**Kick-off: heavy-lift delivery drone**

Operators who supply mountain huts, masts and building sites want a battery multirotor drone that replaces short helicopter lifts. We will build about 60 a year. It is a premium product: buyers pay for payload and reliability, though not for waste.

**Flight**
- Carry 100 kg slung from one eye, with jerks to 2 g.
- Hover for 30 minutes fully loaded, with a fifth of the charge left.
- Cruise at 15 m/s, also in rain.
- Take-off mass under 250 kg.
- Land under control after losing any one motor.

**Ground**
- The customers' rubber landing mats are 5 m across. The turning rotors must stay inside them.
- Touch down at 1 m/s, with the cargo set down first.
- For transport it must pass a trailer door 1.9 m wide and 1.2 m high, standing on its own gear.
- One person makes it ready without tools, with no more than 50 N at any handle. Nothing heavy may drop freely on that person.

**Power**
- Use the operators' existing battery pack: 18 cells, 66.6 V, 66 Ah, 174 x 230 mm and up to 210 mm high, just under 15 kg. How many is up to you. Packs are changed without tools.
- The crew must be able to cut the power from outside the rotors. No single broken wire may cut it in flight.

**Making it**
We are a metalworking shop that mills, turns and cuts sheet. We can't lay up or cut carbon sheet, so any carbon must arrive ready-made. Tooling money stretches to two simple tools, and assembly is by hand in small batches.

Please come back with a layout, the load cases behind it, and an honest list of what still has to be tested.

---

**How many rotors, and how they fit on the mat**

I start with the lost motor. If one of six stops, the one opposite has to be unloaded to keep the aircraft level and on its heading. At the 250 kg limit, that would leave four with 62 kg each. The direct-drive outrunner that I have in mind peaks at about 60 kg with a 56 inch propeller, so six fail. Of eight, the seven that are left can share the load with no more than about 44 kg on any of them. Eight it is.

Eight 56 inch discs side by side, 50 mm apart, would measure 5.27 m over the tips. Propellers of 53 inches would just fit the mat, but their motors would stand 1.82 m from the centre, and that spoils the folding, as shown below. Four arms with coaxial pairs fold well, but each lower rotor works wholly in the wash of the upper one, and hover time has little to spare.

So I let neighbouring discs overlap, in two planes. Every second motor hangs under its arm, and the blades run 114 mm above or below the tube axis, 228 mm apart. The motor circle shrinks to 3136 mm and the tips to 4.56 m. Each disc shares about 7% of its area with each neighbour.

**Energy**

I plan on 61 kg of airframe, 59 kg of packs and 100 kg of cargo: 220 kg. Each rotor lifts 270 N. Ideal power is 270^1.5 / √(2 × 1.225 × 1.59) = 2.25 kW, or 18 kW for eight. At 70% overall efficiency that is 25.7 kW, 386 A at 66.6 V. Four packs hold 264 Ah, and 80% of that lasts 33 minutes. Three packs would give 27, even with the lower mass. Four it is, one on each diagonal.

The shaft torque in hover is about 2.25 kW / 0.8 / 174 rad/s = 16 N m. A stator 25 mm long is rated at just that, with no margin. Mine is 30 mm long and wound for the same speed per volt: 16 × 30 / 25 = 19 N m, for about 2 kg on the whole aircraft. It peaks at 34.9. With one rotor lost the busiest of the rest need about 25 N m at 231 kg with the overlap, a third over the rating. That can only serve for a landing, and how long the coils stand it is still to be worked out. Loaded hover still uses most of the continuous rating, and I note that as a weak spot.

**Folding under its own weight**

The arms have to fold. Folding down keeps the motors low and the width small, but an arm must fit under its hinge. The pin is 914 mm above the floor and 752 mm from the centre. The rotor axis is 816 mm further out and the motor's cowl adds 75 mm, so 891 mm hangs in 914. With the 1.82 m motor radius the outer arm would be 1072 mm long and strike the ground, and hinges moved outward to suit would make the folded aircraft wider than the door.

The pin lies 26 mm below the tube axis, so thrust closes the joint. At full thrust 589 N × 0.816 m = 481 N m presses a flange on the fixed half's face, about 50 mm above the pin, with 9.6 kN. The 12 mm hardened pin sees 77 MPa in shear, on the side where the thread for its end screw hollows it. With the pin on top and arms that fold up, the latch would carry that force in flight. Here it carries only the arm's weight, 37 N m over 68 mm, or 544 N. A touchdown adds a jolt, whose load on the latch I still have to work out.

The latch is a toggle: a lever on the fixed half and a link to the folding half, eight degrees past centre when locked. The link has M6 at one end and M5 at the other, so one turn changes it by 0.2 mm. Set 0.25 mm long, it keeps an estimated 850 N when locked. A spring leaf snaps over a stud as a second catch.

Two disc springs press the cheeks on the bronze bushes' flanges with 5.8 kN. That makes about 22 N m of friction: a released arm falls more slowly, and stays near plumb. The hinge halves are milled 7075, slit and pinched on the tubes, with bonded liners behind the clamps.

**From tube to hub**

The arms are bought carbon tubes, 50 mm outside and 46 inside. At the sleeve's mouth full thrust bends them with 589 N × 1.2 m over 3435 mm³, or 206 MPa, so I ask the supplier for at least 400. Their holes and windows must come ready-made too.

A hub milled from one block would be mostly chips. Two laser-cut 6061 decks, 2.28 and 2.66 mm thick and 64 mm apart, hold eight turned and milled sleeves. Each arm's moment becomes push and pull in the decks: 589 N × 1.29 m over 66 mm is 11.5 kN, before the weight of arm and pack is taken off. Six M6 screws and two 8 mm pins at each deck pass it on. A single pin could press on the 2.28 mm sheet with over 600 MPa; two that share the load press with 315. Ten posts keep the upper deck from buckling. A ring of eight carbon struts ties the arms together near the hinges.

Legs and cargo would bend such thin decks. I put a milled I-section web over each leg and each end of the cargo beam, forked round lugs on the neighbouring sleeves. The beam is a 38.1 mm square tube on supports 542 mm apart. At 2 g it carries 1962 N at its middle, which gives 89 MPa beside the hole for the eye.

**Standing on the mat**

Four splayed 7075 legs stand on two skids, with a crossbar and a stay on each side. I leave out dampers to save mass. I estimate 3.4 kN on a leg at 1 m/s on gripping skids, and 110 MPa in its web. Skids that slip on ice would let the legs be bent apart, so the manual allows landings only on the rubber mats, cleared of ice, and a plate beside the toggle says the same. Legs are clamped or bolted at the tees, so that a bent one can be changed, together with the bolted socket that is glued to its top.

**Packs and current**

Bent 5052 tray sides hang on the inner arms, joined in pairs by ties. The ties' lips and two wings 231 mm apart box in the 230 mm pack, and a strap with a cam buckle holds it down.

Minus goes from each battery socket to a copper ring between the decks, and plus through a latching switch to a second ring. Eight fused pairs of 10 mm² leads, 48 A each in hover as planned and 55 at 231 kg with the overlap, run inside the arms and over the hinge pins. The slack for folding lies in the inner tube. A connector in the hinge's nose lets an outer arm come off whole.

The switches keep their last state if a wire breaks. Opening them takes two contacts on separate leads, from the remote stop or from the toggle under the hub.

**What the shop makes, and in what order**

At 60 aircraft a year, even the deck pins, 32 to an aircraft, are only 1920 pieces, so nearly all metal is milled, turned, sawn or laser-cut. The two tools go to the moulded PA6 motor cowl and the formed ASA canopy.

The lower deck is fitted out first, then come sleeves and tubes, webs, upper deck, legs, trays and ring. The harness goes in through the open tubes before the hinges close them. The outer arms are built on the bench. Skids, avionics and canopy come last.

**Check against the brief**

- 100 kg at 2 g: met by calculation, 89 MPa in the beam, whose 6061-T6 yields at 240. A swung load is to be proof-tested.
- 30 minutes with a fifth left: missed by calculation, to be tested. My sum of the separate assemblies comes to 72 kg, not 61. That would leave 30.5 minutes, before any loss from the overlapping discs. The 14% of each that is shared takes up to 41% more power, 6% in all: 29 minutes.
- Under 250 kg: met, 220 kg, or 231 with the heavier sum.
- One motor lost: thrust is sufficient, 44 of 60 kg; control is to be tested.
- 15 m/s: to be tested. I estimate 33 MPa each way in the motor mount's ribs.
- Rain: to be tested, once the drain holes that face up in the four hanging motors' cowls are closed.
- 5 m mat: met, 4.56 m, if it lands within 0.22 m of the middle, which is to be tested.
- Trailer door: met, about 1.67 m wide over the blade holders and 1.04 m high.
- 1 m/s touchdown: to be tested. There are no dampers, and on ice instead of rubber the skids slip and the legs are bent apart. That stays open, since a landing with a motor lost may miss the mats: the legs must be made to stand a slip, or the buyer asked to accept the limit.
- One person, no tools: met, as latches, blade holders, straps and plugs work by hand. 50 N: missed. The lever takes about 40 N, but raising an arm to level against its weight and the hinge's friction takes (37 + 22) / 0.816 = 72 N at the motor. That is the price of the brake.
- Nothing drops freely: the arm's fall is braked, not held: 22 N m against 37 at level lets it gather speed until the gas spring below is fitted; to be tested.
- Packs: four of the given pack, changed by strap and plug. Their fit is open: the ties' lips stand 174.4 mm apart for 174 mm.
- Power cut and broken wire: met by the circuit, to be proved on the bench.
- Cost: not costed; the parts must be priced before release.

Two more weak spots remain. At 231 kg the motors need 17 N m in loaded hover, 18 with the overlap, of the 19 they are rated at. Their coils also leave the air only 1.5 mm above the carrier's vents, so hot days need a temperature test. And the two pins at a deck share their load only as well as their holes line up. Until both bear, the screws' friction must carry a good part, so their tightening matters and the joint needs a proof load.

The model that follows lacks four changes, and all hold up its release:

1. Fit each hinge with a gas spring, 30 N m at level and fading toward plumb. An arm then stays where it is let go, and lifts with (37 + 22 - 30) / 0.816 = 36 N. I still have to work out where the spring's ends are held, so that it clears the latch and the folded blades all the way down.
2. Bring the airframe, gas springs included, from 72 down to 65 kg and time a loaded hover, since that gives 30 minutes with nothing to spare, or ask the buyer whether 28 will do. Where those kilograms can come off is still to be found.
3. Close the upward drain holes, and set the ties' lips further apart, by the tolerance of their bends.
4. Make the legs stand a slip on ice, or ask the buyer to accept landings on the rubber mats only.

design.py (build123d, millimetres) builds the pieces and their assembly, and ends with product, the parts list, where each made piece names the folder of its shop programs. Its other words: bodies: what moves as one, the first standing still; joins: how the copies of a body hold; joints: a tree, each at 0 in the pose drawn; stops: copies that meet at the end of a range; loops: pins that close a linkage; cables: drawn only; order: each copy with the way it comes from, and how far; show: about six seconds of the product at work; carries: the load of its use; yearly: how many are made in a year; spec: the ratings, loads, sizes and flows of such a product; drives: what moves each axis; tools: tool points with their payload; balances: it walks, flies, swims or balances. Part 1 of 4:

FILE: design.py
"""Heavy-lift delivery multirotor with eight folding arms, folded and without its batteries."""

import functools
import math

from build123d import *


# Airframe. Arms count anticlockwise from +x; every second motor hangs under its arm, so that the discs overlap in two planes.
arm_count, arm_z = 8, 940
arm_step = 360 / arm_count
half_step = math.radians(arm_step / 2)
hinge_r, motor_x = 752, 816
tube_d, tube_bore = 50, 46
liner_bore, liner_length, liner_mouth = 42.8, 76, 0.7  # bonded into both tubes at the hinge
slip, bond_gap = 0.05, 0.2  # play of a tube in a clamp, and in a bonded socket
lead = 0.5  # lead-in chamfers
mill_r = 5  # inside corners

folds = (106, 98, 96, 110, 108, 98, 94, 114)
folds_to_skid = {1: 100, 2: 96.5, 5: 100, 6: 96.5}  # the front and rear arms come to rest on the skid pads
holder_places = ((400, 0), (320, 0), (320, 0), (465, -7), (370, 0), (350, -8), (275, 5), (390, 0))
blade_swings = [{3: (0, -2.9), 5: (-1.3, -4.2), 6: (3.6, 0.5)}.get(k, (1.4, -1.4)) for k in range(arm_count)]

# Hub, all under the canopy
deck_t, upper_t, deck_gap, deck_flat, deck_corner = 2.28, 2.66, 64, 331, 342
deck_z = deck_gap / 2
deck_out, deck_top = deck_z + deck_t, deck_z + upper_t
deck_window = (176, 70, 70)  # radius, length, width
deck_notch = (22, 48)
hatch_d, hatch_side, hatch_t = 140, 134, 1.9
post_d, post_thread, post_rs, post_y = 7.9, 9, (82, 180), 285  # the posts keep the upper deck from buckling
grommet_r, grommet_angles, grommet_hole = 116, (0, 90, 180), 20
rib_rs, rib_t, rib_w, deck_screw_y, deck_thread = (236, 280, 324), 12, 56, 21, 11
lug_span, rib_lug = 72, 30  # the lugs at both sides of the middle rib: across both, and their height
sleeve_from, sleeve_to, sleeve_d, sleeve_flange, sleeve_lip = 230, 368, 54, (62, 22), (42, 2)
bung_d, bung_squeeze, bung_t, lead_y, lead_ds = 48, 0.8, 5, 9, (5.5, 4)
shear_rs, shear_rib_w = (rib_rs[1], rib_rs[1] - 1.5 * rib_t), 20  # two pins at each deck; the inner one stands in a short rib of its own
shear_d, shear_length, shear_collar = 8, 14, (10, 1.5)  # collared pins through deck, sleeve and tube
shear_press, shear_slip, shear_clear, shear_seat = shear_d - 0.02, shear_d + 0.03, shear_d + 0.3, shear_collar[0] + 0.2
tube_from = sleeve_from + sleeve_lip[1] + bung_t
clamp_gap = 1
# A web stands over each leg and each end of the cargo beam, and forks round the lugs of the middle ribs on both sides, so that the decks aren't bent.
# It bears 32 MPa for each kN on a leg, and a landing at 1 m/s on gripping skids brings 3.4 kN
web_t, web_floor, web_flange, web_post, web_boss, web_fin, web_blend, web_play = 10, 2, 2.5, 7, 12.7, 5, 8.5, 0.08
web_r = rib_rs[1] * math.cos(half_step) + (rib_w + lug_span) / 4 * math.sin(half_step)
beam_side, beam_wall, beam_length, beam_bolt_y = 38.1, 2.4, 566, 10
beam_relief, beam_insert, eye_shank = 9, (44, 32.5, 20), 20.5
beam_block = (22, beam_insert[1], 16)  # inside each end; 100 kg swung out 30 degrees at 2 g pulls 2 kN on a bolt, and shears the wall beside the block with 37 MPa
swivel_flats, swivel_high, eye_centre, eye_ring = 30, 12, 31, (42, 12)

# Canopy; roof rows are y, z at the middle, drop at the ends, corner radius
canopy_flat, canopy_corner, canopy_round, canopy_skirt, canopy_draft = 339, 357, 30, -36, 3
canopy_wall, canopy_edges, canopy_notch, roof_reach = 2.2, (3, 1.5), 64, 350
roof_rows = ((380, 27, 0, 0), (312, 50, 0, 20), (208, 51, 0, 8), (198, 57, 0, 10), (172, 57, 0, 10),
             (142, 93, 29, 14), (102, 101, 35, 16), (84, 92, 33, 16), (36, 99, 36, 150))
lug_size, lug_screw_r, glue_line = (18, 40, 16), 325, 0.1

# Folding hinge: origin on the tube's axis, above the pin
pin_drop, pin_d, pin_head, fold_limit = 26, 12, (16, 3), 115
pin_key, pin_key_depth, pin_pilot, pin_pilot_depth = 6, 6, 6.1, 7.5  # the socket by which a key holds the pin against its screw
block_back, block_face, block_w, block_top = -26, 16, 64, 31
block_blend, block_pocket, block_bar = 2.3, (-19, 8, -6, 23, 0.8), 3  # the fillet round the socket; the recess in each cheek: from, to, bottom, top, depth; the bar across it
shim_t, shim_from = 0.46, 12
root_face = block_face - shim_t
throat_w, throat_back, throat_top, throat_play = 52, -13, 26, 0.06
socket_d, root_end, root_seat, knuckle_end, knuckle_seat = 57, -82, -19, 76, 27
keel_w, keel_flat, pinch_z, pinch_r = 16, -29, -35, 6
root_pinch_x, knuckle_pinch_x, root_locator_x, knuckle_locator_x = -75, 62, -59, 43
slit_w, slit_saw, slit_centre = 2, 63, -52
locator_d, locator_clear, spot_d, spot_depth = 3, 3.2, 6.5, 0.4
root_slit_x, knuckle_slit_x, relief_xs, relief_z, relief_w = -66, 53, (-34, -46), 27, 7
flange_t, flange_top, nose_boss, nose_r, nose_way = 8, 32, 12, 46, (42, -12, 13)
nose_room = nose_boss + 0.3
drum_z = nose_way[1] - nose_boss  # the floor of the cable way rounds off into the nose's back about this height
# The arm's connector: its socket is fixed in the mouth of the outer tube, and its plug lies in the nose, where it is reached with the arm folded
arm_plug_section, arm_plug_xs, arm_pole_y, arm_flange, arm_screw_y = (26, 16), (-nose_boss, 18, 50), 7, (41, 11, 5), 17
socket_plate_t, socket_tab = 1.9, 6
bush_d, bush_length, bush_flange = 14, 12, (24, 1)
# The pin's screw is tight on its end. Two nested disc springs press the fork on the bushes with 5.8 kN: 22 N m of friction, which holds a folded arm
# and brings one that is let go from level (37 N m) to rest near plumb
disc_d, disc_bore, disc_stack = 25, 12.2, 3.1  # DIN 2093 A 25, as fitted
pin_length, pin_screw, pin_thread, washer_t = block_w + disc_stack, 8, 16, 1.6

# Toggle latch: the lever turns on the fixed half and the link on the folding half. Locked, the lever lies level on the fork, 8 degrees and 0.17 mm past centre.
# The link is set 0.25 too long: 0.12 takes up the pins' play, and the rest strains lever and link, with 850 N when locked and 1.9 kN at centre; a hand presses with 40 N.
latch_z, fork_x, fork_z, lever_reach, link_preload = 40, 24, 42, 79, 0.25
dowel_d, ear_r, ear_w, link_w, latch_play = 5, 6, 18, 10, 0.3
dowel_press, dowel_run = dowel_d - 0.02, dowel_d + 0.03
lever_x = root_face - ear_r
link_length = math.hypot(lever_x + lever_reach - fork_x, fork_z - latch_z) + link_preload
lever_roof = fork_z - latch_z + ear_r
# The link's rod has M6 in the fork's eye and M5 in the knee's, so a turn lengthens it by 0.2; a nut locks it
link_eye, eye_shank_h, eye_reach, eye_thread, rod_ds, rod_grip, rod_thread, rod_hole = 5.5, 9, 18, 9.5, (6, 5), 7.5, 13, 2
rod_from, rod_to = eye_reach - rod_grip, link_length - eye_reach + rod_grip
# Safety catch: a leaf on the lever's side snaps over a screw head on the folding half, and a finger lifts it off by its flare
catch_t, catch_w, catch_z, catch_screw_xs, catch_at, catch_tab, catch_window = 0.61, 8, 6.5, (24, 33), (56, -7), 12, 5.9
catch_knee, catch_bend, catch_angle, catch_flare = -12.5, 2.5, 35, 4.5
stud_x, stud_y, stud_z, stud_boss = lever_x + catch_at[0], 15, latch_z + catch_at[1], 4
lever_top, lever_tip, lever_ear, lever_w, lever_waist = 11.5, 114, 7, 32, 20
clevis_head, clevis_play, clevis_tip = (7.5, 1.2), 0.2, 1.2
clip_groove, clip_d, clip_t = 3.2, 7, 0.6  # DIN 6799

# Ring of struts
collar_r, collar_w, collar_wall, collar_lug, collar_screw = 654, 30, 4, (7, 38), (8, 33)
ear_y, ear_t, ear_end, tongue_t, tongue_d = 44, 8, 9, 6, 17
strut_ds, strut_wall, end_wall, end_stations = (25, 30), 1.5, 1.5, (-8, 14, 18, 48)  # tongue tip, shoulder, bore floor, mouth
strut_span = 2 * (collar_r * math.sin(half_step) - ear_y * math.cos(half_step))
ring_r = collar_r * math.cos(half_step) + ear_y * math.sin(half_step)

# Battery trays
tray_r, tray_length, tray_t, tray_bend, tray_y, tray_ring, tray_floor, tray_ledge = 466, 192, 2.28, 2.3, 32, 31, -116, 84
tray_slot_x, tray_slots, tray_hole_z, tie_hole, tie_w = 44, ((70, 24, -57, 8), (66, 8, -21, 3)), -36, (80, 68), 22
tie_spans = [2 * ((tray_r + s * tie_hole[0]) * math.sin(half_step) - tie_hole[1] * math.cos(half_step)) for s in (1, -1)]
# A pack of 174 x 230, up to 210 high, is boxed in by the ties' lips, by the tray's sides at its inner end and by two wings at its outer end
pack_room, lip_high, tie_stud_d, wing_length, wing_foot = 231, 32, 5, 25, 7
tie_lips = (pack_room - 2 * tray_bend, 110)
strap_w, strap_t, strap_buckle = 25, 1.5, (12, 31, 7)

# Landing gear; places on a leg are measured up from the skid's axis. The tubes are inch sizes
leg_x, skid_y, skid_z, splay, skid_length = 190, 518, 25, 20, 890
leg_d, bar_d, stay_d, gear_wall = 31.75, 25.4, 22.225, 1.6
pad_d, pad_bore, pad_length = 50, leg_d + slip, 232
crossbar_s, side_bar_s, leg_ear_y, leg_collar_w = 610, 655, 35, 46
tee_wall, tee_floor, tee_boss = 3.5, 2, 34
clamp_screw_y, clamp_keel_y, skid_bolt_hole, skid_bolt_spot = 23.5, 29.5, 5.2, (10, 0.7)
end_locator_z = 33
leg_block, leg_boss, leg_depth, leg_bolts = (56, 50, 24), (40, 44), 46, ((-19, -14), (19, -14), (0, 12))
leg_thread, motor_thread = 13, 14
saddle_length, saddle_flange, saddle_screw = 30, (25, 8, 5), (9, 20.5)
sin_splay, cos_splay = math.sin(math.radians(splay)), math.cos(math.radians(splay))
leg_top_s = (arm_z - deck_out - skid_z) / cos_splay
leg_seat = leg_block[2] + leg_boss[1] - leg_depth
leg_from, leg_to = leg_d / 2 + tee_floor, leg_top_s - leg_seat
leg_top_y = skid_y - leg_top_s * sin_splay
crossbar_y, crossbar_z = skid_y - crossbar_s * sin_splay, skid_z + crossbar_s * cos_splay
side_bar_y = skid_y - side_bar_s * sin_splay - leg_ear_y * cos_splay
side_bar_z = skid_z + side_bar_s * cos_splay - leg_ear_y * sin_splay
crossbar_half = leg_x - leg_d / 2 - tee_floor
stay_span = math.hypot(ring_r - crossbar_y, arm_z - crossbar_z)
stay_lean = math.degrees(math.atan2(ring_r - crossbar_y, arm_z - crossbar_z))
stay_from, stay_to = bar_d / 2 + tee_floor, stay_span - strut_ds[1] / 2 - tee_floor

# Motor mount: origin where the rotor axis meets the tube's, z toward the propeller
mount_from, mount_to, mount_seat, mount_ring, mount_top, mount_t = -104, -42, -45, 58, 32, 8
mount_keel, mount_pinch_xs, mount_pinch_z, mount_wing = (18, -42), (-95, -75, -55), -36, (46, -77)
# Under the cowl, two ribs run from the clamp's walls past the motor's axis, and carry the rotor's moment in forward flight: 33 MPa each way at 15 m/s
mount_reach, mount_lobe, mount_waist = 45, 8, -22
mount_rib_y, mount_rib_z, mount_rib_toe, mount_rib_blends = 22, 5, 16, (6, 30, 10)  # blends: at the root, at the toe, and in plan
mount_window, mount_hole, motor_pcd = (-89, 22, 26), 30, 70
mount_locator_x, edging_t, edging_from = -62, 1.2, 19
# A guard bridges the shaft's end under the cowl, and both halves of the motor's connector are screwed to its underside
guard_t, guard_w, guard_floor, guard_half, guard_end, guard_screw = 1.9, 42, 12.5, 17, 30, (26, 16)
phase_d, phase_y, phase_section, phase_xs, phase_ear = 6.5, 7.5, (24, 10), (-27, 0, 27), (9, 8, 4)  # ear: place, width, thickness
phase_z = guard_floor - guard_t - phase_section[1] / 2
esc_from, esc_to, esc_w, esc_high, esc_lug_t, esc_screw_xs, esc_screw_y = -150, -78, 71, 36, 6, (-98, -84), 40.5
cowl_wall, cowl_flute_r, cowl_flute_w, cowl_angles, cowl_draft = 2, 62, 10, (60, 120, 240, 300), 1.5
cowl_rows = ((75, mount_top, 0), (72.5, -12, 40), (42, -38, 25))
cowl_spine, cowl_drain = (73, 22, -50, 16), 4  # nose, half width, bottom, radius
cowl_notch = (-40, mount_ring / 2 + 0.5, 3)  # end, half width at the bottom, draft

# Outrunner, 36 slots and 42 poles
motor_d, stator_d, stator_bore, stator_z, stator_h, stator_slots, poles = 148, 138, 100, 43, 30, 36, 42
coil_ends = (5.5, 6)  # how far the winding stands out below and above the stator
bearing_bore, bearing_d, bearing_w, bearing_split, bearing_zs = 17, 35, 10, 22.8, (36, 66)  # 6003, sealed, C3 play
# The lower bearing is shut in between shoulder and retainer and takes the thrust; the upper one slides in its seat on a wave spring, which preloads both.
bearing_seats, journal_press, wave_spring = (bearing_d - 0.01, bearing_d + 0.01), 0.01, (34.5, 29, 1.5)  # M6 and H7 seats, a k5 journal
motor_bond, can_press = 0.1, 0.08  # the stator's glue line; the magnet ring is shrunk on the bell's skirt and screwed to it
skirt_bore, can_screw_z, can_screw_angles, bell_shield = 135, 79, (0, 120, 240), 38  # the shield keeps rain off the upper bearing
carrier_flange, carrier_drum, carrier_hub, carrier_way, carrier_top = 4, 103, 46, 30, 75.5
carrier_window, carrier_spoke, spoke_top, carrier_vent = (23, 47.5), 12, 53, (62, 9, 28)
vent_grommet = 1.1  # wall and lips of the grommet in the vent that the phase leads pass
can_from, can_to, can_bore, magnet_bore, magnet_h = 41, 84, 144, 139, 33
bell_under, bell_rim, bell_top, bell_flat, bell_boss, bell_vent = 81, 86, 90, 68, 22.5, (37, 65, 12, 6)
shaft_seat, shaft_head, shaft_pilot, shaft_end, shaft_thread = 18, (24, 3), (12, 4), 15, 16
shaft_bore, shaft_bore_to = 9, 58  # the bore ends short of the upper bearing, where the shaft is bent most
spacer_sizes = (21, 17.2)

# 56 x 20 inch folding propeller; blade rows are x from the pivot, leading edge, trailing edge, thickness, droop
prop_r, prop_pitch, pivot_y, blade_z, root_d, root_t, blade_stop = 711, 508, 42, 114, 40, 12, 98
blade_rows = ((58, 21, -27, 11, 0), (105, 27, -58, 10, 0), (150, 31, -66, 9, 1), (230, 33, -60, 8, 2), (330, 33, -48, 6.5, 2),
              (440, 31, -36, 5.5, 0), (540, 26, -29, 4.5, -4), (610, 18, -28, 3.5, -9), (648, 7, -30, 2.5, -14), (prop_r - pivot_y, -4, -31, 2, -18))
blade_washer, hub_w, hub_foot, hub_screws, cap_t = 1.6, 36, (44, 62, 7), (14, 24), 6.35  # hub
shoulder_d, shoulder_length, shoulder_thread, shoulder_head, shoulder_neck = 10, 25, (8, 13), (16, 7), (6.2, 3.1)  # ISO 7379
pivot_bore, pivot_depth, pivot_clear = shoulder_d + 0.03, 4.5, 8.2
hub_well, hub_well_floor = 24, 5
hub_floor, nut_slot = 7, 13.2  # shoulder and neck end inside the floor, so that the nut runs on full thread and sets the friction
hub_pad, hub_top = blade_z - root_t / 2 - blade_washer, blade_z + root_t / 2 + blade_washer
hub_pillar = pivot_y - (root_d / 2 - hub_w / 2 * math.cos(math.radians(blade_stop))) / math.sin(math.radians(blade_stop))
holder_t, holder_window, holder_teeth, holder_bore = 20, (140, 50, 105), 8, 48
holder_rows = ((-81, 141, 14), (-81, 55, 40), (-64, -38, 20), (2, -74, 20), (50, -68, 16), (52, -39, 12), (10, -20, 0),
               (20, -4, 0), (40, 2, 10), (70, 2, 10), (81, 70, 40), (81, 141, 14))

# Supply and avionics
bus_rings, bus_t, bus_pins, bus_pin_d, bus_screw_rs = ((92, 114), (120, 142)), 1.9, (109, 125), 6, (101, 133)
bus_block, bus_block_r, bus_block_screws = (80, 20, 12), 117, (-32, 32)
bus_z = -deck_z + bus_block[2]
socket_size, plug_size, lead_z = (30, 18, 9), (34, 18, 13), -2
arm_fuse_r, arm_fuse_size = 148, (12, 40)
inlet_at, inlet_size, inlet_screw_x, inlet_poles = (225, 42), (44, 22), 27, (10, 20)
inlet_corners, inlet_play, inlet_key = (3, 9), 0.2, (18.5, 4, 10)  # corner radii at the plus and the minus end; the hole for the plug's key: place, diameter, depth
breaker_r, breaker_size, breaker_body, breaker_screw_x, breaker_stud_x, signal_socket = 195, (78, 38, 22), 40, 14, 30, (14, 6, 4)
feed_d, terminal_high, terminal_stud = 8, 12, 10.5  # the M6 terminals of inlets and switches stand at one height over the lower deck
lug_angles, lug_palm, lug_barrel, stud_length = (5, 85), (14, 2), (10, 11, 24, 6.5), 12  # barrel: diameter, from, to, height
board_flat, board_t, board_holes_r, board_plug_r, standoff_h = 62, 1.6, 52, 52, 40
board_z = -deck_z + standoff_h
switch_at, lamp_at, switch_hole = (0, -240), (40, -240), 6.4
landing_plate_at, landing_plate_size = (-36, -240), (44, 30, 1.9)
controller_size, damper_t = (72, 50, 18), 4
case_r, converter_size, radio_size, receiver_size = 106, (58, 90, 24), (60, 84, 20), (46, 64, 16)
fuse_x, fuse_size = 154, (32, 16, 14)
stop_y, stop_size = 232, (40, 50, 14)
whip_spots, whip_size, whip_hole = ((-42, 205), (42, 205), (30, 275)), (13, 110), 6.5
antenna_x, antenna_size = 220, (54, 18)

clear = {3: 3.4, 4: 4.5, 5: 5.5, 6: 6.6, 12: 13}
pitch = {3: 0.5, 4: 0.7, 5: 0.8, 6: 1, 8: 1.25, 12: 1.75, 16: 1.5}

X, Y, Z = Vector(1, 0, 0), Vector(0, 1, 0), Vector(0, 0, 1)
ON_BASE = (Align.CENTER, Align.CENTER, Align.MIN)
SIDES = (1, -1)


def polar(r, angle):
    return r * math.cos(math.radians(angle)), r * math.sin(math.radians(angle))


def rod(at, way, d, length, mode=Mode.ADD):
    with Locations(Plane(at, z_dir=way)):
        Cylinder(d / 2, length, align=ON_BASE, mode=mode)


def hole(at, way, d, depth, lead_in=0):
    rod(at, way, d, depth, Mode.SUBTRACT)
    if lead_in:
        with Locations(Plane(at, z_dir=way)):
            Cone(d / 2 + lead_in, d / 2, lead_in, align=ON_BASE, mode=Mode.SUBTRACT)


def blind_thread(at, way, d, depth):
    """A tapped hole whose pilot runs three pitches on."""
    hole(at, way, d, depth)
    hole(at, way, round(d - pitch[d], 1), depth + 3 * pitch[d])


def locator_hole(at, way, wall):
    """Spot face and thread for a screw that pins a tube in its socket."""
    hole(at, way, spot_d, spot_depth)
    hole(at, way, locator_d, wall + 1)


def rounded(*corners, plane=Plane.XY):
    """A polygon whose corners are (u, v) or (u, v, radius)."""
    points = [c[:2] for c in corners]
    turn = sum(a[0] * b[1] - a[1] * b[0] for a, b in zip(points, points[1:] + points[:1]))
    with BuildSketch() as shape:
        Polygon(*(points if turn > 0 else points[::-1]), align=None)
        for c in corners:
            if len(c) > 2 and c[2]:
                fillet(shape.vertices().sort_by_distance((*c[:2], 0))[0], c[2])
    return plane * shape.sketch


def mirrored(*corners):
    """These corners, and their images across u = 0 in reverse."""
    return (*corners, *((-c[0], *c[1:]) for c in reversed(corners)))


def on_circle(sketch, r):
    return [v for v in sketch.vertices() if abs(math.hypot(v.X, v.Y) - r) < 1e-4]


def turned(*corners):
    """Revolves (radius, z) corners about z."""
    revolve(rounded(*corners, plane=Plane.XZ), Axis.Z)


def tube(d, bore, start, end, way=X):
    rod(way * start, way, d, end - start)
    hole(way * start, way, bore, end - start)


# Hub

def deck_outline():
    with BuildSketch() as plan:
        RegularPolygon(deck_flat, arm_count, major_radius=False, rotation=arm_step / 2)
        RegularPolygon(deck_corner, arm_count, major_radius=False, mode=Mode.INTERSECT)
        fillet(plan.vertices(), 20)
    return plan.sketch


arm_angles = [arm_step / 2 + k * arm_step for k in range(arm_count)]
quarters, diagonals = (0, 90, 180, 270), (45, 135, 225, 315)
deck_screw_spots = [tuple((Rot(0, 0, a) * Pos(r, s * deck_screw_y)).position)[:2] for a in arm_angles for r in rib_rs for s in SIDES]
leg_bolt_spots = [(sx * leg_x + x, sy * (leg_top_y - y)) for sy in (-1, 1) for sx in (-1, 1) for x, y in leg_bolts]
beam_bolt_spots = [(sx * web_r, sy * beam_bolt_y) for sx in SIDES for sy in SIDES]
post_spots = [polar(r, a) for r in post_rs for a in quarters] + [(0, s * post_y) for s in SIDES]
beam_relief_xs = [s * r for r in post_rs for s in SIDES]
block_screw_spots = [polar(bus_block_r + x, a) for a in diagonals for x in bus_block_screws]
standoff_spots = [polar(board_holes_r, a) for a in diagonals]
packs = ((1, 1), (-1, 1), (-1, -1), (1, -1))
inlet_spots = [(sx * inlet_at[0], sy * inlet_at[1]) for sx, sy in packs]
inlet_places = [Pos(x, y) * Rot(0, 0, 180 * (x < 0)) for x, y in inlet_spots]  # each has its minus pole outward
breaker_places = [Rot(0, 0, a) * Pos(breaker_r, 0) * Rot(0, 0, 90 * sx * sy) for a, (sx, sy) in zip(diagonals, packs)]
breaker_screw_spots = [tuple((f * Pos(s * breaker_screw_x, 0)).position)[:2] for f in breaker_places for s in SIDES]
grommet_spots = [polar(grommet_r, a) for a in grommet_angles]
shear_spots = [polar(r, a) for a in arm_angles for r in shear_rs]
inlet_screw_spots = [(x + s * inlet_screw_x, y) for x, y in inlet_spots for s in SIDES]


def deck_bolt_holes():
    with BuildSketch() as holes:
        with Locations(*post_spots):
            Circle(clear[4] / 2)
        with Locations(*deck_screw_spots, *leg_bolt_spots, *beam_bolt_spots):
            Circle(clear[6] / 2)
        with Locations(*shear_spots):
            Circle(shear_slip / 2)
    return holes.sketch


def inlet_outline(play=0):
    """A battery inlet's body, with minus toward +x: that end is rounder, so that it fits the deck one way only."""
    (x, y), (plus, minus) = (side / 2 + play for side in inlet_size), inlet_corners
    return rounded((-x, -y, plus), (x, -y, minus), (x, y, minus), (-x, y, plus))


def make_lower_deck():
    with BuildPart() as deck:
        with BuildSketch():
            add(deck_outline())
            add(deck_bolt_holes(), mode=Mode.SUBTRACT)
            with Locations(*block_screw_spots, *(polar(lug_screw_r, a) for a in quarters)):
                Circle(clear[4] / 2, mode=Mode.SUBTRACT)
            with Locations(*standoff_spots, *inlet_screw_spots, *breaker_screw_spots):
                Circle(clear[3] / 2, mode=Mode.SUBTRACT)
            add([f * inlet_outline(inlet_play) for f in inlet_places], mode=Mode.SUBTRACT)
            with Locations(switch_at, lamp_at):
                Circle(switch_hole / 2, mode=Mode.SUBTRACT)
            with Locations(*whip_spots):
                Circle(whip_hole / 2, mode=Mode.SUBTRACT)
        extrude(amount=deck_t)
    return deck.part


def make_upper_deck():
    with BuildPart() as deck:
        with BuildSketch():
            add(deck_outline())
            add(deck_bolt_holes(), mode=Mode.SUBTRACT)
            with PolarLocations(deck_window[0], arm_count, arm_step / 2):
                RectangleRounded(*deck_window[1:], 15, mode=Mode.SUBTRACT)
            with PolarLocations(deck_flat, 4):
                RectangleRounded(2 * deck_notch[0], deck_notch[1], 4, mode=Mode.SUBTRACT)
            with Locations(*grommet_spots):
                Circle(grommet_hole / 2, mode=Mode.SUBTRACT)
            Circle(hatch_d / 2, mode=Mode.SUBTRACT)
        extrude(amount=upper_t)
    return deck.part


def make_hatch_plate():
    with BuildPart() as plate:
        with BuildSketch():
            RectangleRounded(hatch_side, hatch_side, 9, rotation=45)
            with PolarLocations(post_rs[0], 4):
                Circle(clear[4] / 2, mode=Mode.SUBTRACT)
        extrude(amount=hatch_t)
    return plate.part


def make_deck_post():
    with BuildPart() as post:
        rod((0, 0, 0), Z, post_d, deck_gap)
        blind_thread((0, 0, 0), Z, 4, post_thread)
        blind_thread(Z * deck_gap, -Z, 4, post_thread)
    return post.part


rib_zs = [r - sleeve_from for r in rib_rs]


def sleeve_bore():
    """From the mouth to the lip that the tube stops on, and on to the seat of the bung, which is open to the hub."""
    length, bore, seat, (lip, lip_t) = sleeve_to - sleeve_from, (tube_d - slip + bond_gap) / 2, tube_from - sleeve_from, sleeve_lip
    return [(bore + lead, length), (bore, length - lead), (bore, seat), (lip / 2, seat), (lip / 2, seat - lip_t),
            (bung_d / 2, seat - lip_t), (bung_d / 2, lead), (bung_d / 2 + lead, 0)]


def sleeve_outside():
    length, neck, flange = sleeve_to - sleeve_from, sleeve_d / 2, sleeve_flange[0] / 2
    step = length - sleeve_flange[1]
    return [(neck, 0), (neck, step), (flange, step), (flange, length - 2), (flange - 2, length)]


def make_root_sleeve():
    """Three ribs are screwed to both decks; four pins clock the tube, and pass the 9.7 kN of full thrust into each deck."""
    with BuildPart() as sleeve:
        turned(*sleeve_outside(), *sleeve_bore())
        with BuildSketch(*(Plane.XY.offset(z) for z in rib_zs)):
            Rectangle(rib_w, deck_gap)
            Circle(sleeve_d / 2, mode=Mode.SUBTRACT)
        extrude(amount=rib_t / 2, both=True)
        with BuildSketch(Plane.XY.offset(shear_rs[1] - sleeve_from)):
            Rectangle(shear_rib_w, deck_gap)
            Circle(sleeve_d / 2, mode=Mode.SUBTRACT)
        extrude(amount=rib_t, both=True)
        with BuildSketch(Plane.XY.offset(rib_zs[1])):
            Rectangle(lug_span, rib_lug)
            Circle(sleeve_d / 2, mode=Mode.SUBTRACT)
        extrude(amount=rib_t / 2, both=True)
        for z in rib_zs:
            for x in SIDES:
                for y in SIDES:
                    blind_thread((x * deck_screw_y, y * deck_z, z), Y * -y, 6, deck_thread)
        for r in shear_rs:
            hole((0, -deck_z, r - sleeve_from), Y, shear_press, deck_gap)
            for s in SIDES:
                hole((0, s * deck_z, r - sleeve_from), Y * -s, shear_seat, shear_collar[1])
    return sleeve.part


def shear_pin_profile():
    r, collar, top = shear_d / 2, shear_collar[0] / 2, deck_z - tube_bore / 2
    return [(0, 0), (r - lead, 0), (r, 2 * lead), (r, top - shear_collar[1]), (collar, top - shear_collar[1]), (collar, top), (r, top),
            (r, shear_length - 2 * lead), (r - lead, shear_length), (0, shear_length)]


def make_shear_pin():
    """It is pressed home on its collar while the tube's glue is wet: its nose turns the tube into line, the glue fills the play round it, and the deck shuts it in."""
    with BuildPart() as pin:
        turned(*shear_pin_profile())
    return pin.part


def make_cable_bung():
    """Grips an arm's three leads, so that folding doesn't pull on their plugs. Once they are drawn through, it is slipped over them by its slit and pushed in from the hub."""
    with BuildPart() as bung:
        with BuildSketch():
            Circle((bung_d + bung_squeeze) / 2)
            with GridLocations(2 * lead_y, 0, 2, 1):
                Circle(lead_ds[0] / 2 - 0.1, mode=Mode.SUBTRACT)
            Circle(lead_ds[1] / 2 - 0.1, mode=Mode.SUBTRACT)
            with Locations((-lead_y, 0)):
                Rectangle(bung_d, 1, align=(Align.MIN, Align.CENTER), mode=Mode.SUBTRACT)
        extrude(amount=bung_t)
    return bung.part


def web_y(x, gap):
    """Where a line along a web, x off its middle, comes within gap of the next arm's axis."""
    return ((web_r + x) * math.sin(half_step) - gap) / math.cos(half_step)


web_notch = web_y(-web_t / 2, lug_span / 2) - mill_r
leg_web_bolts = [tuple((Pos(-web_r, 0) * Rot(0, 0, -diagonals[0]) * Pos(x, y)).position)[:2] for x, y in leg_bolt_spots if x > 0 and y > 0]
beam_web_bolts = [(0, s * beam_bolt_y) for s in SIDES]


def web_bays(bolts):
    """The stretches between a web's end posts and its bosses that are wide enough for a pocket."""
    edges = [web_post - web_notch, *(y + s * web_boss / 2 for y in sorted(y for _, y in bolts) for s in (-1, 1)), web_notch - web_post]
    return [(a, b) for a, b in zip(edges[::2], edges[1::2]) if b - a > 2 * mill_r]


def make_web(bolts):
    """An I-beam as high as the gap between the decks, with x outward; a bolt that stands off it has its boss on a fin."""
    with BuildPart() as web:
        with BuildSketch() as plan:
            tips = [(x, web_y(x, rib_w / 2 + lead)) for x in (-web_t / 2, web_t / 2)]
            add(rounded(*tips, *((x, -y) for x, y in tips[::-1])))
            with Locations(*bolts):
                Circle(web_boss / 2)
            for x, y in bolts:
                if x > web_t:
                    add(rounded((0, y - web_fin / 2), (x, y - web_fin / 2), (x, y + web_fin / 2), (0, y + web_fin / 2)))
            corners = [v for v in plan.vertices() if abs(v.Y) < web_notch and all(abs(v.Y - y) > 1e-4 for _, y in bolts)]
            fillet(corners, web_blend)
            with Locations(*bolts):
                Circle(clear[6] / 2, mode=Mode.SUBTRACT)
        extrude(amount=deck_z, both=True)
        with BuildSketch(Plane.YZ):
            with GridLocations(2 * web_notch + rib_lug, 0, 2, 1):
                RectangleRounded(rib_lug, rib_lug + web_play, mill_r)
        extrude(amount=web_t, both=True, mode=Mode.SUBTRACT)
        for s in SIDES:
            with BuildSketch(Plane.YZ.offset(s * web_floor / 2)):
                for start, end in web_bays(bolts):
                    radii = [3 * mill_r if abs(y) > web_notch - 2 * web_post else mill_r for y in (start, end)]
                    half = deck_z - web_flange
                    add(rounded((start, -half, radii[0]), (end, -half, radii[1]), (end, half, radii[1]), (start, half, radii[0])))
            extrude(amount=s * 2 * web_t, mode=Mode.SUBTRACT)
    return web.part


def make_leg_web():
    """It is turned over for the legs of the other hand."""
    return make_web(leg_web_bolts)


def make_beam_web():
    return make_web(beam_web_bolts)


def make_cargo_beam():
    with BuildPart() as beam:
        with BuildSketch(Plane.YZ):
            Rectangle(beam_side, beam_side)
            Rectangle(beam_side - 2 * beam_wall, beam_side - 2 * beam_wall, mode=Mode.SUBTRACT)
        extrude(amount=beam_length / 2, both=True)
        for x, y in beam_bolt_spots:
            hole((x, y, 0), Z, clear[6], beam_side)
        for x in beam_relief_xs:
            hole((x, 0, 0), Z, beam_relief, beam_side)
        hole((0, 0, 0), -Z, clear[12], beam_side)
    return beam.part


def make_beam_insert():
    with BuildPart() as insert:
        with BuildSketch():
            RectangleRounded(*beam_insert[:2], 4)
            Circle(6, mode=Mode.SUBTRACT)
        extrude(amount=beam_insert[2])
    return insert.part


def make_beam_block():
    """It takes the threads of two bolts side by side, and bears on the beam's top wall out to both side walls."""
    with BuildPart() as block:
        with BuildSketch():
            RectangleRounded(*beam_block[:2], 2)
            with Locations(*beam_web_bolts):
                Circle(3, mode=Mode.SUBTRACT)
        extrude(amount=beam_block[2])
    return block.part


def make_cargo_swivel():
    with BuildPart() as swivel:
        rod((0, 0, 0), -Z, 12, eye_shank)
        with BuildSketch():
            RegularPolygon(swivel_flats / 2, 6, major_radius=False)
        extrude(amount=swivel_high)
        rod(Z * swivel_high, Z, 18, 6)
    return swivel.part


def make_cargo_eye():
    """It turns on the swivel's ball race, so that a spinning load can't undo the thread."""
    with BuildPart() as eye:
        rod(Z * swivel_high, Z, swivel_flats, 14)
        with Locations(Plane(Z * (swivel_high + eye_centre), z_dir=X)):
            Torus(eye_ring[0] / 2, eye_ring[1] / 2)
        hole(Z * swivel_high, Z, 18.1, 6.5)
    return eye.part


def roof_section(x, inset):
    sag = (x / roof_reach) ** 2
    with BuildSketch() as section:
        add(rounded(*mirrored((roof_rows[0][0], -80), *((y, z - drop * sag, r) for y, z, drop, r in roof_rows))))
        if inset:
            offset(amount=-inset, kind=Kind.INTERSECTION)
    return Plane.YZ.offset(x) * section.sketch


@functools.cache
def canopy_body(inset, below=0):
    """The solid inside the canopy's skin, drawn in by inset and carried on below the skirt."""
    inward = inset / math.cos(math.radians(canopy_draft)) - below * math.tan(math.radians(canopy_draft))
    with BuildPart() as body:
        loft([roof_section(x, inset) for x in (-roof_reach, 0, roof_reach)])
        with BuildSketch(Plane.XY.offset(canopy_skirt - below)) as plan:
            RegularPolygon(canopy_flat - inward, arm_count, major_radius=False, rotation=arm_step / 2)
            RegularPolygon(canopy_corner - inward, arm_count, major_radius=False, mode=Mode.INTERSECT)
            fillet(plan.vertices(), canopy_round - inward)
        extrude(amount=150 + below, taper=canopy_draft, mode=Mode.INTERSECT)
        walls = [f for f in body.faces() if 0.03 < f.normal_at().Z < 0.07]
        fillet([e for f in walls for e in f.edges() if e.bounding_box().min.Z > 20], canopy_edges[inset > 0])
    return body.part


def make_canopy():
    skin, room = canopy_body(0), canopy_body(canopy_wall, 10)
    with BuildPart() as canopy:
        add(skin)
        add(room, mode=Mode.SUBTRACT)
        with BuildSketch(*(Plane((*polar(canopy_corner, a), 0), x_dir=-Z, z_dir=(*polar(1, a), 0)) for a in arm_angles)):
            with Locations((canopy_notch / 2, 0)):
                SlotCenterToCenter(canopy_notch, canopy_notch)
        extrude(amount=15, both=True, mode=Mode.SUBTRACT)
    return canopy.part


def make_canopy_lug():
    lean = math.tan(math.radians(canopy_draft))
    face = canopy_flat - canopy_wall - (-deck_z - canopy_skirt) * lean - glue_line - lug_screw_r
    deep, wide, high = lug_size
    with BuildPart() as lug:
        extrude(rounded((face - deep, 0), (face, 0), (face - high * lean, high), (face - deep, high, 3), plane=Plane.XZ), wide / 2, both=True)
        hole((0, 0, 0), Z, 4, high)
    return lug.part


# Arms and hinges

def make_inner_tube():
    with BuildPart() as arm:
        tube(tube_d - slip, tube_bore, tube_from, hinge_r + root_seat)
        hole((hinge_r + root_locator_x, -tube_d, 0), Y, locator_clear, 2 * tube_d)
        for r in shear_rs:
            hole((r, 0, -tube_d), Z, shear_clear, 2 * tube_d)
    return arm.part


def make_outer_tube():
    with BuildPart() as arm:
        tube(tube_d - slip, tube_bore, knuckle_seat, motor_x + mount_seat)
        for x in (knuckle_locator_x, motor_x + mount_locator_x):
            hole((x, -tube_d, 0), Y, locator_clear, 2 * tube_d)
        with BuildSketch():
            with Locations((motor_x + mount_window[0], 0)):
                RectangleRounded(*mount_window[1:], mill_r)
        extrude(amount=tube_d, mode=Mode.SUBTRACT)
        with Locations(X * knuckle_seat):
            Box(2 * socket_plate_t, tube_d, socket_tab + 0.3, mode=Mode.SUBTRACT)
    return arm.part


def liner_profile():
    r, bore = (tube_bore - bond_gap) / 2, liner_bore / 2
    return [(bore, 0), (r, 0), (r, liner_length - lead), (r - lead, liner_length), (bore + liner_mouth, liner_length), (bore, liner_length - 4 * liner_mouth)]


def make_tube_liner():
    """It backs the tube's end against the clamp, and takes three quarters of the shear in the socket; the leads slide over its tapered mouth."""
    with BuildPart() as liner:
        turned(*liner_profile())
    return liner.part


def blended_foot(section, way, r):
    """The first stretch of a section that stands on a wall, with the fillet between the two."""
    wall = Plane(section.center(), z_dir=way)
    with BuildPart(mode=Mode.PRIVATE) as foot:
        with Locations(wall):
            Box(200, 200, 1, align=(Align.CENTER, Align.CENTER, Align.MAX))
        extrude(section, 2 * r, dir=way)
        fillet([e for e in foot.edges() if section.distance_to(e @ 0.5) < 1e-4], r)
        split(bisect_by=wall)
    return foot.part


def hinge_socket(face, end, pinch_x, locator_x, slit_x, blend=0):
    """A round socket from face to end, with a slit keel that one M5 screw pinches, and two locating screws."""
    out = math.copysign(1, end)
    with BuildSketch() as section:
        Circle(socket_d / 2)
        Rectangle(keel_w, pinch_r - pinch_z, align=(Align.CENTER, Align.MAX))
        fillet([v for v in on_circle(section, socket_d / 2) if v.Y < -1], 7)
    extrude(Plane.YZ.offset(face) * section.sketch, abs(end - face), dir=X * out)
    if blend:
        add(blended_foot(Plane.YZ.offset(face) * section.sketch, X * out, blend))
    with BuildSketch() as trim:
        add(rounded((face, keel_flat), (end + 20 * out, keel_flat), (end + 20 * out, -60), (face, -60)))
        with Locations((pinch_x, pinch_z / 2)):
            SlotCenterToCenter(-pinch_z, 2 * pinch_r, rotation=90, mode=Mode.SUBTRACT)
        fillet([v for v in trim.vertices() if abs(v.Y - keel_flat) < 1e-4 and abs(v.X - end - 20 * out) > 1], mill_r)
    extrude(Plane.XZ * trim.sketch, block_w, both=True, mode=Mode.SUBTRACT)
    with BuildSketch() as slit:
        with Locations((slit_x + out * 40, slit_centre)):
            SlotCenterToCenter(80, slit_saw)
    extrude(Plane.XZ * slit.sketch, slit_w / 2, both=True, mode=Mode.SUBTRACT)
    hole((pinch_x, keel_w / 2, pinch_z), Y, 9.5, keel_w)
    hole((pinch_x, 0, pinch_z), Y, clear[5], keel_w)
    hole((pinch_x, 0, pinch_z), -Y, 5, keel_w)
    for s in SIDES:
        locator_hole((locator_x, s * socket_d / 2, 0), -Y * s, (socket_d - tube_d) / 2)


def latch_ear(x, z):
    with BuildSketch() as ear:
        with Locations((x, z)):
            Circle(ear_r)
            Rectangle(2 * ear_r, z - throat_top, align=(Align.CENTER, Align.MAX))
    extrude(Plane.XZ * ear.sketch, ear_w / 2, both=True)


def heel_z(x):
    """The face that stops the arm at the end of its fold."""
    return -pin_drop - (block_face - x * math.cos(math.radians(fold_limit))) / math.sin(math.radians(fold_limit))


def throat():
    side = (throat_w + throat_play) / 2
    return rounded(*mirrored((side, -60), (side, throat_top, mill_r)))


def make_stop_shim():
    """A hard face for the stop."""
    with BuildPart() as shim:
        with BuildSketch():
            add(rounded(*mirrored((block_w / 2, shim_from), (block_w / 2, block_top, 4))))
            add(throat(), mode=Mode.SUBTRACT)
        extrude(amount=shim_t)
    return shim.part


def make_hinge_root():
    with BuildPart() as root:
        hinge_socket(block_back, root_end, root_pinch_x, root_locator_x, root_slit_x, block_blend)
        extrude(rounded((block_back, block_top), (block_back, heel_z(block_back)), (root_face, heel_z(root_face), block_face + 1),
                        (root_face, block_top), plane=Plane.XZ), block_w / 2, both=True)
        chamfer(root.edges().filter_by(Axis.X).filter_by(lambda e: abs(e.center().Z - block_top) < 1e-4), 2)
        latch_ear(lever_x, latch_z)
        back = lever_x - ear_r
        extrude(rounded((back - 8, throat_top), (back - 8, block_top), (back, block_top, mill_r), (back, latch_z),
                        (lever_x, latch_z), (lever_x, throat_top), plane=Plane.XZ), ear_w / 2, both=True)
        extrude(Plane.YZ.offset(throat_back) * throat(), 50, dir=X, mode=Mode.SUBTRACT)
        with Locations(Pos(0, 0, -pin_drop) * Rot(0, fold_limit, 0)):
            Box(block_w, throat_w + throat_play, 2 * nose_room, align=(Align.MIN, Align.CENTER, Align.CENTER), mode=Mode.SUBTRACT)
        extrude(rounded(*((x, heel_z(x)) for x in (block_back, block_back - mill_r)), (block_back, -60), plane=Plane.XZ), block_w, both=True, mode=Mode.SUBTRACT)
        hole(X * root_end, X, tube_d, root_seat - root_end, lead)
        hole(X * root_end, X, tube_bore, -root_end)
        hole((0, -block_w, -pin_drop), Y, pin_d, 2 * block_w)
        hole((lever_x, -block_w, latch_z), Y, dowel_run, 2 * block_w)
        with BuildSketch(Plane.XZ):
            with Locations(*((x, relief_z + relief_w) for x in relief_xs)):
                SlotOverall(2 * relief_w, relief_w, rotation=90)
        extrude(amount=block_w, both=True, mode=Mode.SUBTRACT)
        start, end, low, high, depth = block_pocket
        with BuildSketch(*(Plane.XZ.offset(s * block_w / 2) for s in SIDES)):
            with Locations(((start + end) / 2, (low + high) / 2)):
                with GridLocations(0, (high - low + block_bar) / 2, 1, 2):
                    RectangleRounded(end - start, (high - low - block_bar) / 2, mill_r)
        extrude(amount=depth, both=True, mode=Mode.SUBTRACT)
    return root.part


def catch_rib():
    """A rib along the folding half's socket, which rises to the boss for the catch's stud."""
    start, low, top = block_face + flange_t, socket_d / 2 + 0.2, stud_z + stud_boss
    with BuildPart(mode=Mode.PRIVATE) as rib:
        with BuildSketch(Plane.YZ.offset(start)) as section:
            Circle(socket_d / 2)
            add(rounded((ear_w / 2, 0), (stud_y, 0), (stud_y, top), (ear_w / 2, top)))
            fillet([v for v in on_circle(section, socket_d / 2) if v.Y > 1], 7)
        extrude(amount=knuckle_end - start)
        side = ((start, 10), (start, flange_top), (start + 7, flange_top, 3), (start + 13, low, 8), (stud_x - 12, low, 8), (stud_x - 3, top, stud_boss),
                (knuckle_end, top, stud_boss), (knuckle_end, 10))
        extrude(rounded(*side, plane=Plane.XZ), socket_d, both=True, mode=Mode.INTERSECT)
    return rib.part


def make_hinge_knuckle():
    flange_end, bottom, rib = block_face + flange_t, -pin_drop - nose_boss, catch_rib()
    with BuildPart() as knuckle:
        hinge_socket(flange_end, knuckle_end, knuckle_pinch_x, knuckle_locator_x, knuckle_slit_x)
        extrude(rounded(*mirrored((block_w / 2, bottom, 2), (block_w / 2, flange_top, 8)), plane=Plane.YZ.offset(block_face)), flange_t, dir=X)
        latch_ear(fork_x, fork_z)
        with BuildSketch(Plane.YZ.offset(flange_end)) as foot:
            Circle(socket_d / 2)
            Rectangle(ear_w, latch_z - ear_r, align=(Align.CENTER, Align.MIN))
            fillet([v for v in on_circle(foot, socket_d / 2) if v.Y > 1], 7)
        extrude(amount=ear_r)
        add(rib)
        with BuildSketch(Plane.XZ.shift_origin((0, 0, -pin_drop))):
            with BuildLine():
                shoulder = (-nose_boss, math.sqrt(nose_r**2 - nose_boss**2))
                Polyline((0, nose_r), (block_face, nose_r), (block_face, -nose_boss), (0, -nose_boss))
                RadiusArc((0, -nose_boss), (-nose_boss, 0), nose_boss)
                Line((-nose_boss, 0), shoulder)
                RadiusArc(shoulder, (0, nose_r), nose_r)
            make_face()
        extrude(amount=throat_w / 2 - bush_flange[1], both=True)
        hole(X * knuckle_end, -X, tube_d, knuckle_end - knuckle_seat, lead)
        extrude(rounded(*mirrored((nose_way[0] / 2, nose_way[1], mill_r), (nose_way[0] / 2, nose_way[2], mill_r)), plane=Plane.YZ.offset(knuckle_seat)), 60, dir=-X, mode=Mode.SUBTRACT)
        floor = rounded(*mirrored((nose_way[0] / 2, nose_way[1], mill_r), (nose_way[0] / 2, 0)), plane=Plane.YZ)
        revolve(floor, Axis((0, 0, drum_z), -Y), 90, mode=Mode.SUBTRACT)
        gap = (link_w + latch_play) / 2
        extrude(rounded(*mirrored((gap, flange_top, 3.3), (gap, 60)), plane=Plane.YZ.offset(block_face)), 20, dir=X, mode=Mode.SUBTRACT)
        hole((0, -block_w, -pin_drop), Y, bush_d, 2 * block_w)
        hole((fork_x, -block_w, fork_z), Y, dowel_press, 2 * block_w)
        hole((stud_x, stud_y, stud_z), -Y, 3, stud_y)
    return knuckle.part


def make_socket_plate():
    """Its tabs lie in two notches in the outer tube's end, where the folding half shuts it in."""
    with BuildPart() as plate:
        with BuildSketch():
            Circle((tube_bore - 0.3) / 2)
            Rectangle(tube_d - 1, socket_tab)
            RectangleRounded(*(side + 0.4 for side in arm_plug_section), 4, mode=Mode.SUBTRACT)
            with GridLocations(2 * arm_screw_y, 0, 2, 1):
                Circle(clear[3] / 2, mode=Mode.SUBTRACT)
        extrude(amount=socket_plate_t)
    return plate.part


def arm_connector_half(start, end, pins):
    """pins is the mode in which its poles are made."""
    wide, high = arm_plug_section
    extrude(rounded(*mirrored((wide / 2, -high / 2, 6), (wide / 2, high / 2, 4)), plane=Plane.YZ.offset(start)), end - start, dir=X)
    for s in SIDES:
        rod((arm_plug_xs[1], s * arm_pole_y, 0), -X, 6, 10, pins)


def make_arm_plug():
    with BuildPart() as plug:
        arm_connector_half(*arm_plug_xs[:2], Mode.SUBTRACT)
    return plug.part


def make_arm_socket():
    face = knuckle_seat + socket_plate_t
    with BuildPart() as socket:
        arm_connector_half(*arm_plug_xs[1:], Mode.ADD)
        with BuildSketch(Plane.YZ.offset(face)):
            SlotOverall(*arm_flange[:2])
            with GridLocations(2 * arm_screw_y, 0, 2, 1):
                Circle(1.5, mode=Mode.SUBTRACT)
        extrude(amount=arm_flange[2])
    return socket.part


def bush_profile():
    bore, seat, (flange, t) = pin_d / 2 + 0.015, bush_d / 2 + 0.02, bush_flange
    return [(bore, 0), (flange / 2, 0), (flange / 2, t), (seat, t), (seat, bush_length - 0.3), (seat - 0.3, bush_length), (bore, bush_length)]


def make_hinge_bush():
    with BuildPart() as bush:
        turned(*bush_profile())
    return bush.part


def make_disc_spring():
    with BuildPart() as springs:
        tube(disc_d, disc_bore, 0, disc_stack, Z)
    return springs.part


def pin_profile():
    r, (head, high) = pin_d / 2 - 0.015, pin_head
    return [(0, -high), (head / 2 - 1, -high), (head / 2, 1 - high), (head / 2, 0), (r, 0), (r, pin_length - lead), (r - lead, pin_length), (0, pin_length)]


def make_hinge_pin():
    with BuildPart() as pin:
        turned(*pin_profile())
        blind_thread(Z * pin_length, -Z, pin_screw, pin_thread)
        hole(Z * -pin_head[1], Z, pin_pilot, pin_pilot_depth)
        with BuildSketch(Plane.XY.offset(-pin_head[1])):
            RegularPolygon((pin_key + slip) / 2, 6, major_radius=False)
        extrude(amount=pin_key_depth, mode=Mode.SUBTRACT)
    return pin.part


def make_latch_lever():
    gap, slot = ear_w / 2 + latch_play, (link_w + latch_play) / 2
    with BuildPart() as lever:
        extrude(rounded((-lever_ear, lever_top, 2), (-lever_ear, -lever_ear, 6.5), (5, -lever_ear, 4), (8, -1.5, 3.5), (20, -1.5, 5), (30, 3, 8),
                        (lever_reach - 13, 3, 5), (lever_reach - 4.5, -6.5, 5), (lever_reach + 5, -6.5, 5), (lever_reach + 11, lever_top - 3.5, 5),
                        (lever_tip, lever_top - 3.5), (lever_tip, lever_top), plane=Plane.XZ), lever_w / 2, both=True)
        plan = mirrored((lever_w / 2, -10), (lever_w / 2, 42, 10), (lever_waist / 2, 56, 10), (lever_waist / 2, 92, 20), (6, lever_tip, 3))
        extrude(rounded(*((x, y, *r) for y, x, *r in plan)), 20, both=True, mode=Mode.INTERSECT)
        channel = mirrored((gap, -10), (gap, 34, 5), (slot, 48, 5), (slot, lever_tip))
        extrude(rounded(*((x, y, *r) for y, x, *r in channel), plane=Plane.XY.offset(lever_roof)), 20, dir=-Z, mode=Mode.SUBTRACT)
        for x in (0, lever_reach):
            hole((x, -lever_w, 0), Y, dowel_run, 2 * lever_w)
        for x in catch_screw_xs:
            hole((x, lever_w / 2, catch_z), -Y, 3, lever_w / 2)
    return lever.part

def catch_outline(foot):
    """The catch seen from the side, down to foot."""
    start, (x, _), low, high = catch_screw_xs[0] - catch_w / 2, catch_at, catch_z - catch_w / 2, catch_z + catch_w / 2
    with BuildSketch() as outline:
        add(rounded((start, low, 2), (x - catch_tab / 2, low, 3), (x - catch_tab / 2, foot), (x + catch_tab / 2, foot), (x + catch_tab / 2, high, 6), (start, high, 2)))
        with Locations(*((x, catch_z) for x in catch_screw_xs)):
            Circle(locator_clear / 2, mode=Mode.SUBTRACT)
        with Locations(catch_at):
            Circle(catch_window / 2, mode=Mode.SUBTRACT)
    return outline.sketch


def make_latch_catch():
    a, axis = math.radians(catch_angle), lever_w / 2 + catch_t + catch_bend
    faces = [((axis - r, lever_top), (axis - r, catch_knee - r * math.tan(a / 2), r),
              (axis - r * math.cos(a) + catch_flare * math.sin(a), catch_knee - r * math.sin(a) - catch_flare * math.cos(a))) for r in (catch_bend + catch_t, catch_bend)]
    with BuildPart() as catch:
        extrude(rounded(*faces[0], *faces[1][::-1], plane=Plane.YZ), lever_reach, dir=X)
        extrude(Plane.XZ * catch_outline(2 * catch_knee), lever_w, dir=Y, mode=Mode.INTERSECT)
    return catch.part


def make_fork_eye(d=rod_ds[0]):
    with BuildPart() as eye:
        with BuildSketch() as side:
            Circle(link_eye)
            Rectangle(eye_reach, eye_shank_h, align=(Align.MIN, Align.CENTER))
            fillet([v for v in on_circle(side, link_eye) if v.X > 1], mill_r)
            Circle(dowel_run / 2, mode=Mode.SUBTRACT)
        extrude(amount=link_w / 2, both=True)
        blind_thread(X * eye_reach, -X, d, eye_thread)
    return eye.part


def make_knee_eye():
    return make_fork_eye(rod_ds[1])


def rod_profile():
    thick, thin, step = rod_ds[0] / 2, rod_ds[1] / 2, rod_to - rod_thread - 2
    return [(0, rod_from), (thick - lead, rod_from), (thick, rod_from + lead), (thick, step - thick + thin), (thin, step), (thin, rod_to - lead), (thin - lead, rod_to), (0, rod_to)]


rod_hole_z = link_length / 2


def make_latch_link():
    with BuildPart() as link:
        turned(*rod_profile())
        hole((0, -rod_ds[0], rod_hole_z), Y, rod_hole, 2 * rod_ds[0])
    return link.part


def clevis_profile(grip):
    r, (head, high), groove = dowel_press / 2, clevis_head, grip + clevis_play
    beyond, end = groove + clip_t + 0.05, groove + clip_t + clevis_tip
    return [(0, -high), (head / 2, -high), (head / 2, 0), (r, 0), (r, groove), (clip_groove / 2, groove), (clip_groove / 2, beyond), (r, beyond),
            (r, end - 0.3), (r - 0.3, end), (0, end)]


def make_lever_pin(grip=lever_w):
    with BuildPart() as pin:
        turned(*clevis_profile(grip))
    return pin.part


def make_knee_pin():
    return make_lever_pin(lever_waist)


# Ring

def strut_ear(ring, reach, length):
    """The ear on +y that a strut's tongue is screwed to."""
    corner = ((length / 2, ring + mill_r), (ear_end - 3, reach + ear_end, ear_end - 2))
    with BuildSketch() as waste:
        with Locations((0, ring + mill_r)):
            Rectangle(2 * length, 2 * reach, align=(Align.CENTER, Align.MIN))
        add(rounded(*mirrored(*corner)), mode=Mode.SUBTRACT)
    extrude(waste.sketch, 20, both=True, mode=Mode.SUBTRACT)
    hole((0, reach, 0), -Z, 6, 20)


def ear_section(reach):
    return rounded((0, -tongue_t / 2), (reach + ear_end, -tongue_t / 2), (reach + ear_end, -tongue_t / 2 - ear_t), (0, -tongue_t / 2 - ear_t))


def make_collar_half():
    ring = tube_d / 2 + collar_wall
    with BuildPart() as half:
        with BuildSketch() as section:
            Circle(ring)
            RectangleRounded(2 * collar_lug[0], 2 * collar_lug[1], 1.5)
            add(ear_section(ear_y))
            fillet([v for v in on_circle(section, ring) if v.X > 1], mill_r)
            Circle(tube_d / 2, mode=Mode.SUBTRACT)
            with Locations((clamp_gap / 2, 0)):
                Rectangle(100, 100, align=(Align.MAX, Align.CENTER), mode=Mode.SUBTRACT)
        extrude(Plane.YZ * section.sketch, collar_w / 2, both=True)
        strut_ear(ring, ear_y, collar_w)
        for s in SIDES:
            hole((collar_screw[0], collar_lug[0], s * collar_screw[1]), Y, 8, 12)
            hole((collar_screw[0], 0, s * collar_screw[1]), Y, clear[4], 12)
            hole((-collar_screw[0], 0, s * collar_screw[1]), Y, 4, 12)
    return half.part


def strut_end_profile(d):
    tip, shoulder, floor, mouth = end_stations
    r, stub, bore = d / 2 + end_wall, tongue_d / 2, (d - slip + bond_gap) / 2
    return [(0, tip), (stub - 2, tip), (stub, tip + 2), (stub, shoulder), (r - 2, shoulder), (r, shoulder + 2), (r, mouth),
            (bore + lead, mouth), (bore, mouth - lead), (bore, floor), (0, floor)]


def make_strut_end(d=strut_ds[0]):
    tip, shoulder = end_stations[:2]
    with BuildPart() as end:
        turned(*strut_end_profile(d))
        with BuildSketch(Plane.XY.offset(shoulder)):
            with GridLocations(0, tongue_t + tongue_d, 1, 2):
                Rectangle(2 * tongue_d, tongue_d)
        extrude(amount=tip - shoulder, mode=Mode.SUBTRACT)
        hole(Y * -tongue_d, Y, clear[6], 2 * tongue_d)
        if d == strut_ds[1]:
            hole(Z * end_locator_z, Y, locator_d, d)
    return end.part


def make_heavy_strut_end():
    return make_strut_end(strut_ds[1])


def make_strut(d, span):
    with BuildPart() as strut:
        tube(d - slip, d - 2 * strut_wall, end_stations[2] - span / 2, span / 2 - end_stations[2])
        if d == strut_ds[1]:
            for s in SIDES:
                hole(X * s * (span / 2 - end_locator_z), Z, locator_clear, d)
    return strut.part


# Battery trays

def make_tray_side():
    end, back, outer = tray_length / 2, tray_y + tray_t, tray_bend + tray_t
    with BuildPart() as tray:
        extrude(rounded(*mirrored((end, back, outer), (end, -tray_ring), (end - tray_t, -tray_ring), (end - tray_t, tray_y, tray_bend))), tray_ring, both=True)
        with BuildSketch(Plane.YZ):
            Circle(tray_ring)
            Rectangle(2 * back, 2 * tray_ring, align=(Align.MIN, Align.CENTER))
            Circle((tube_d + 0.2) / 2, mode=Mode.SUBTRACT)
        extrude(amount=tray_length, both=True, mode=Mode.INTERSECT)
        extrude(rounded((tray_y, -tray_ring), (tray_y, tray_floor, outer), (tray_ledge, tray_floor), (tray_ledge, tray_floor + tray_t),
                        (back, tray_floor + tray_t, tray_bend), (back, -tray_ring), plane=Plane.YZ), end - outer, both=True)
        fillet(tray.edges().filter_by(Axis.Z).group_by(Axis.Y)[-1], 6)
        with BuildSketch(Plane.XZ.offset(-tray_y)):
            for long, high, z, r in tray_slots:
                with Locations((tray_slot_x, z), (-tray_slot_x, z)):
                    RectangleRounded(long, high, r)
            with Locations((0, tray_hole_z)):
                Circle(2.5)
        extrude(amount=-tray_t, mode=Mode.SUBTRACT)
        for s in SIDES:
            hole((s * tie_hole[0], tie_hole[1], tray_floor), Z, tie_stud_d, tray_t)
    return tray.part


lip_y = tie_w / 2 + tray_bend
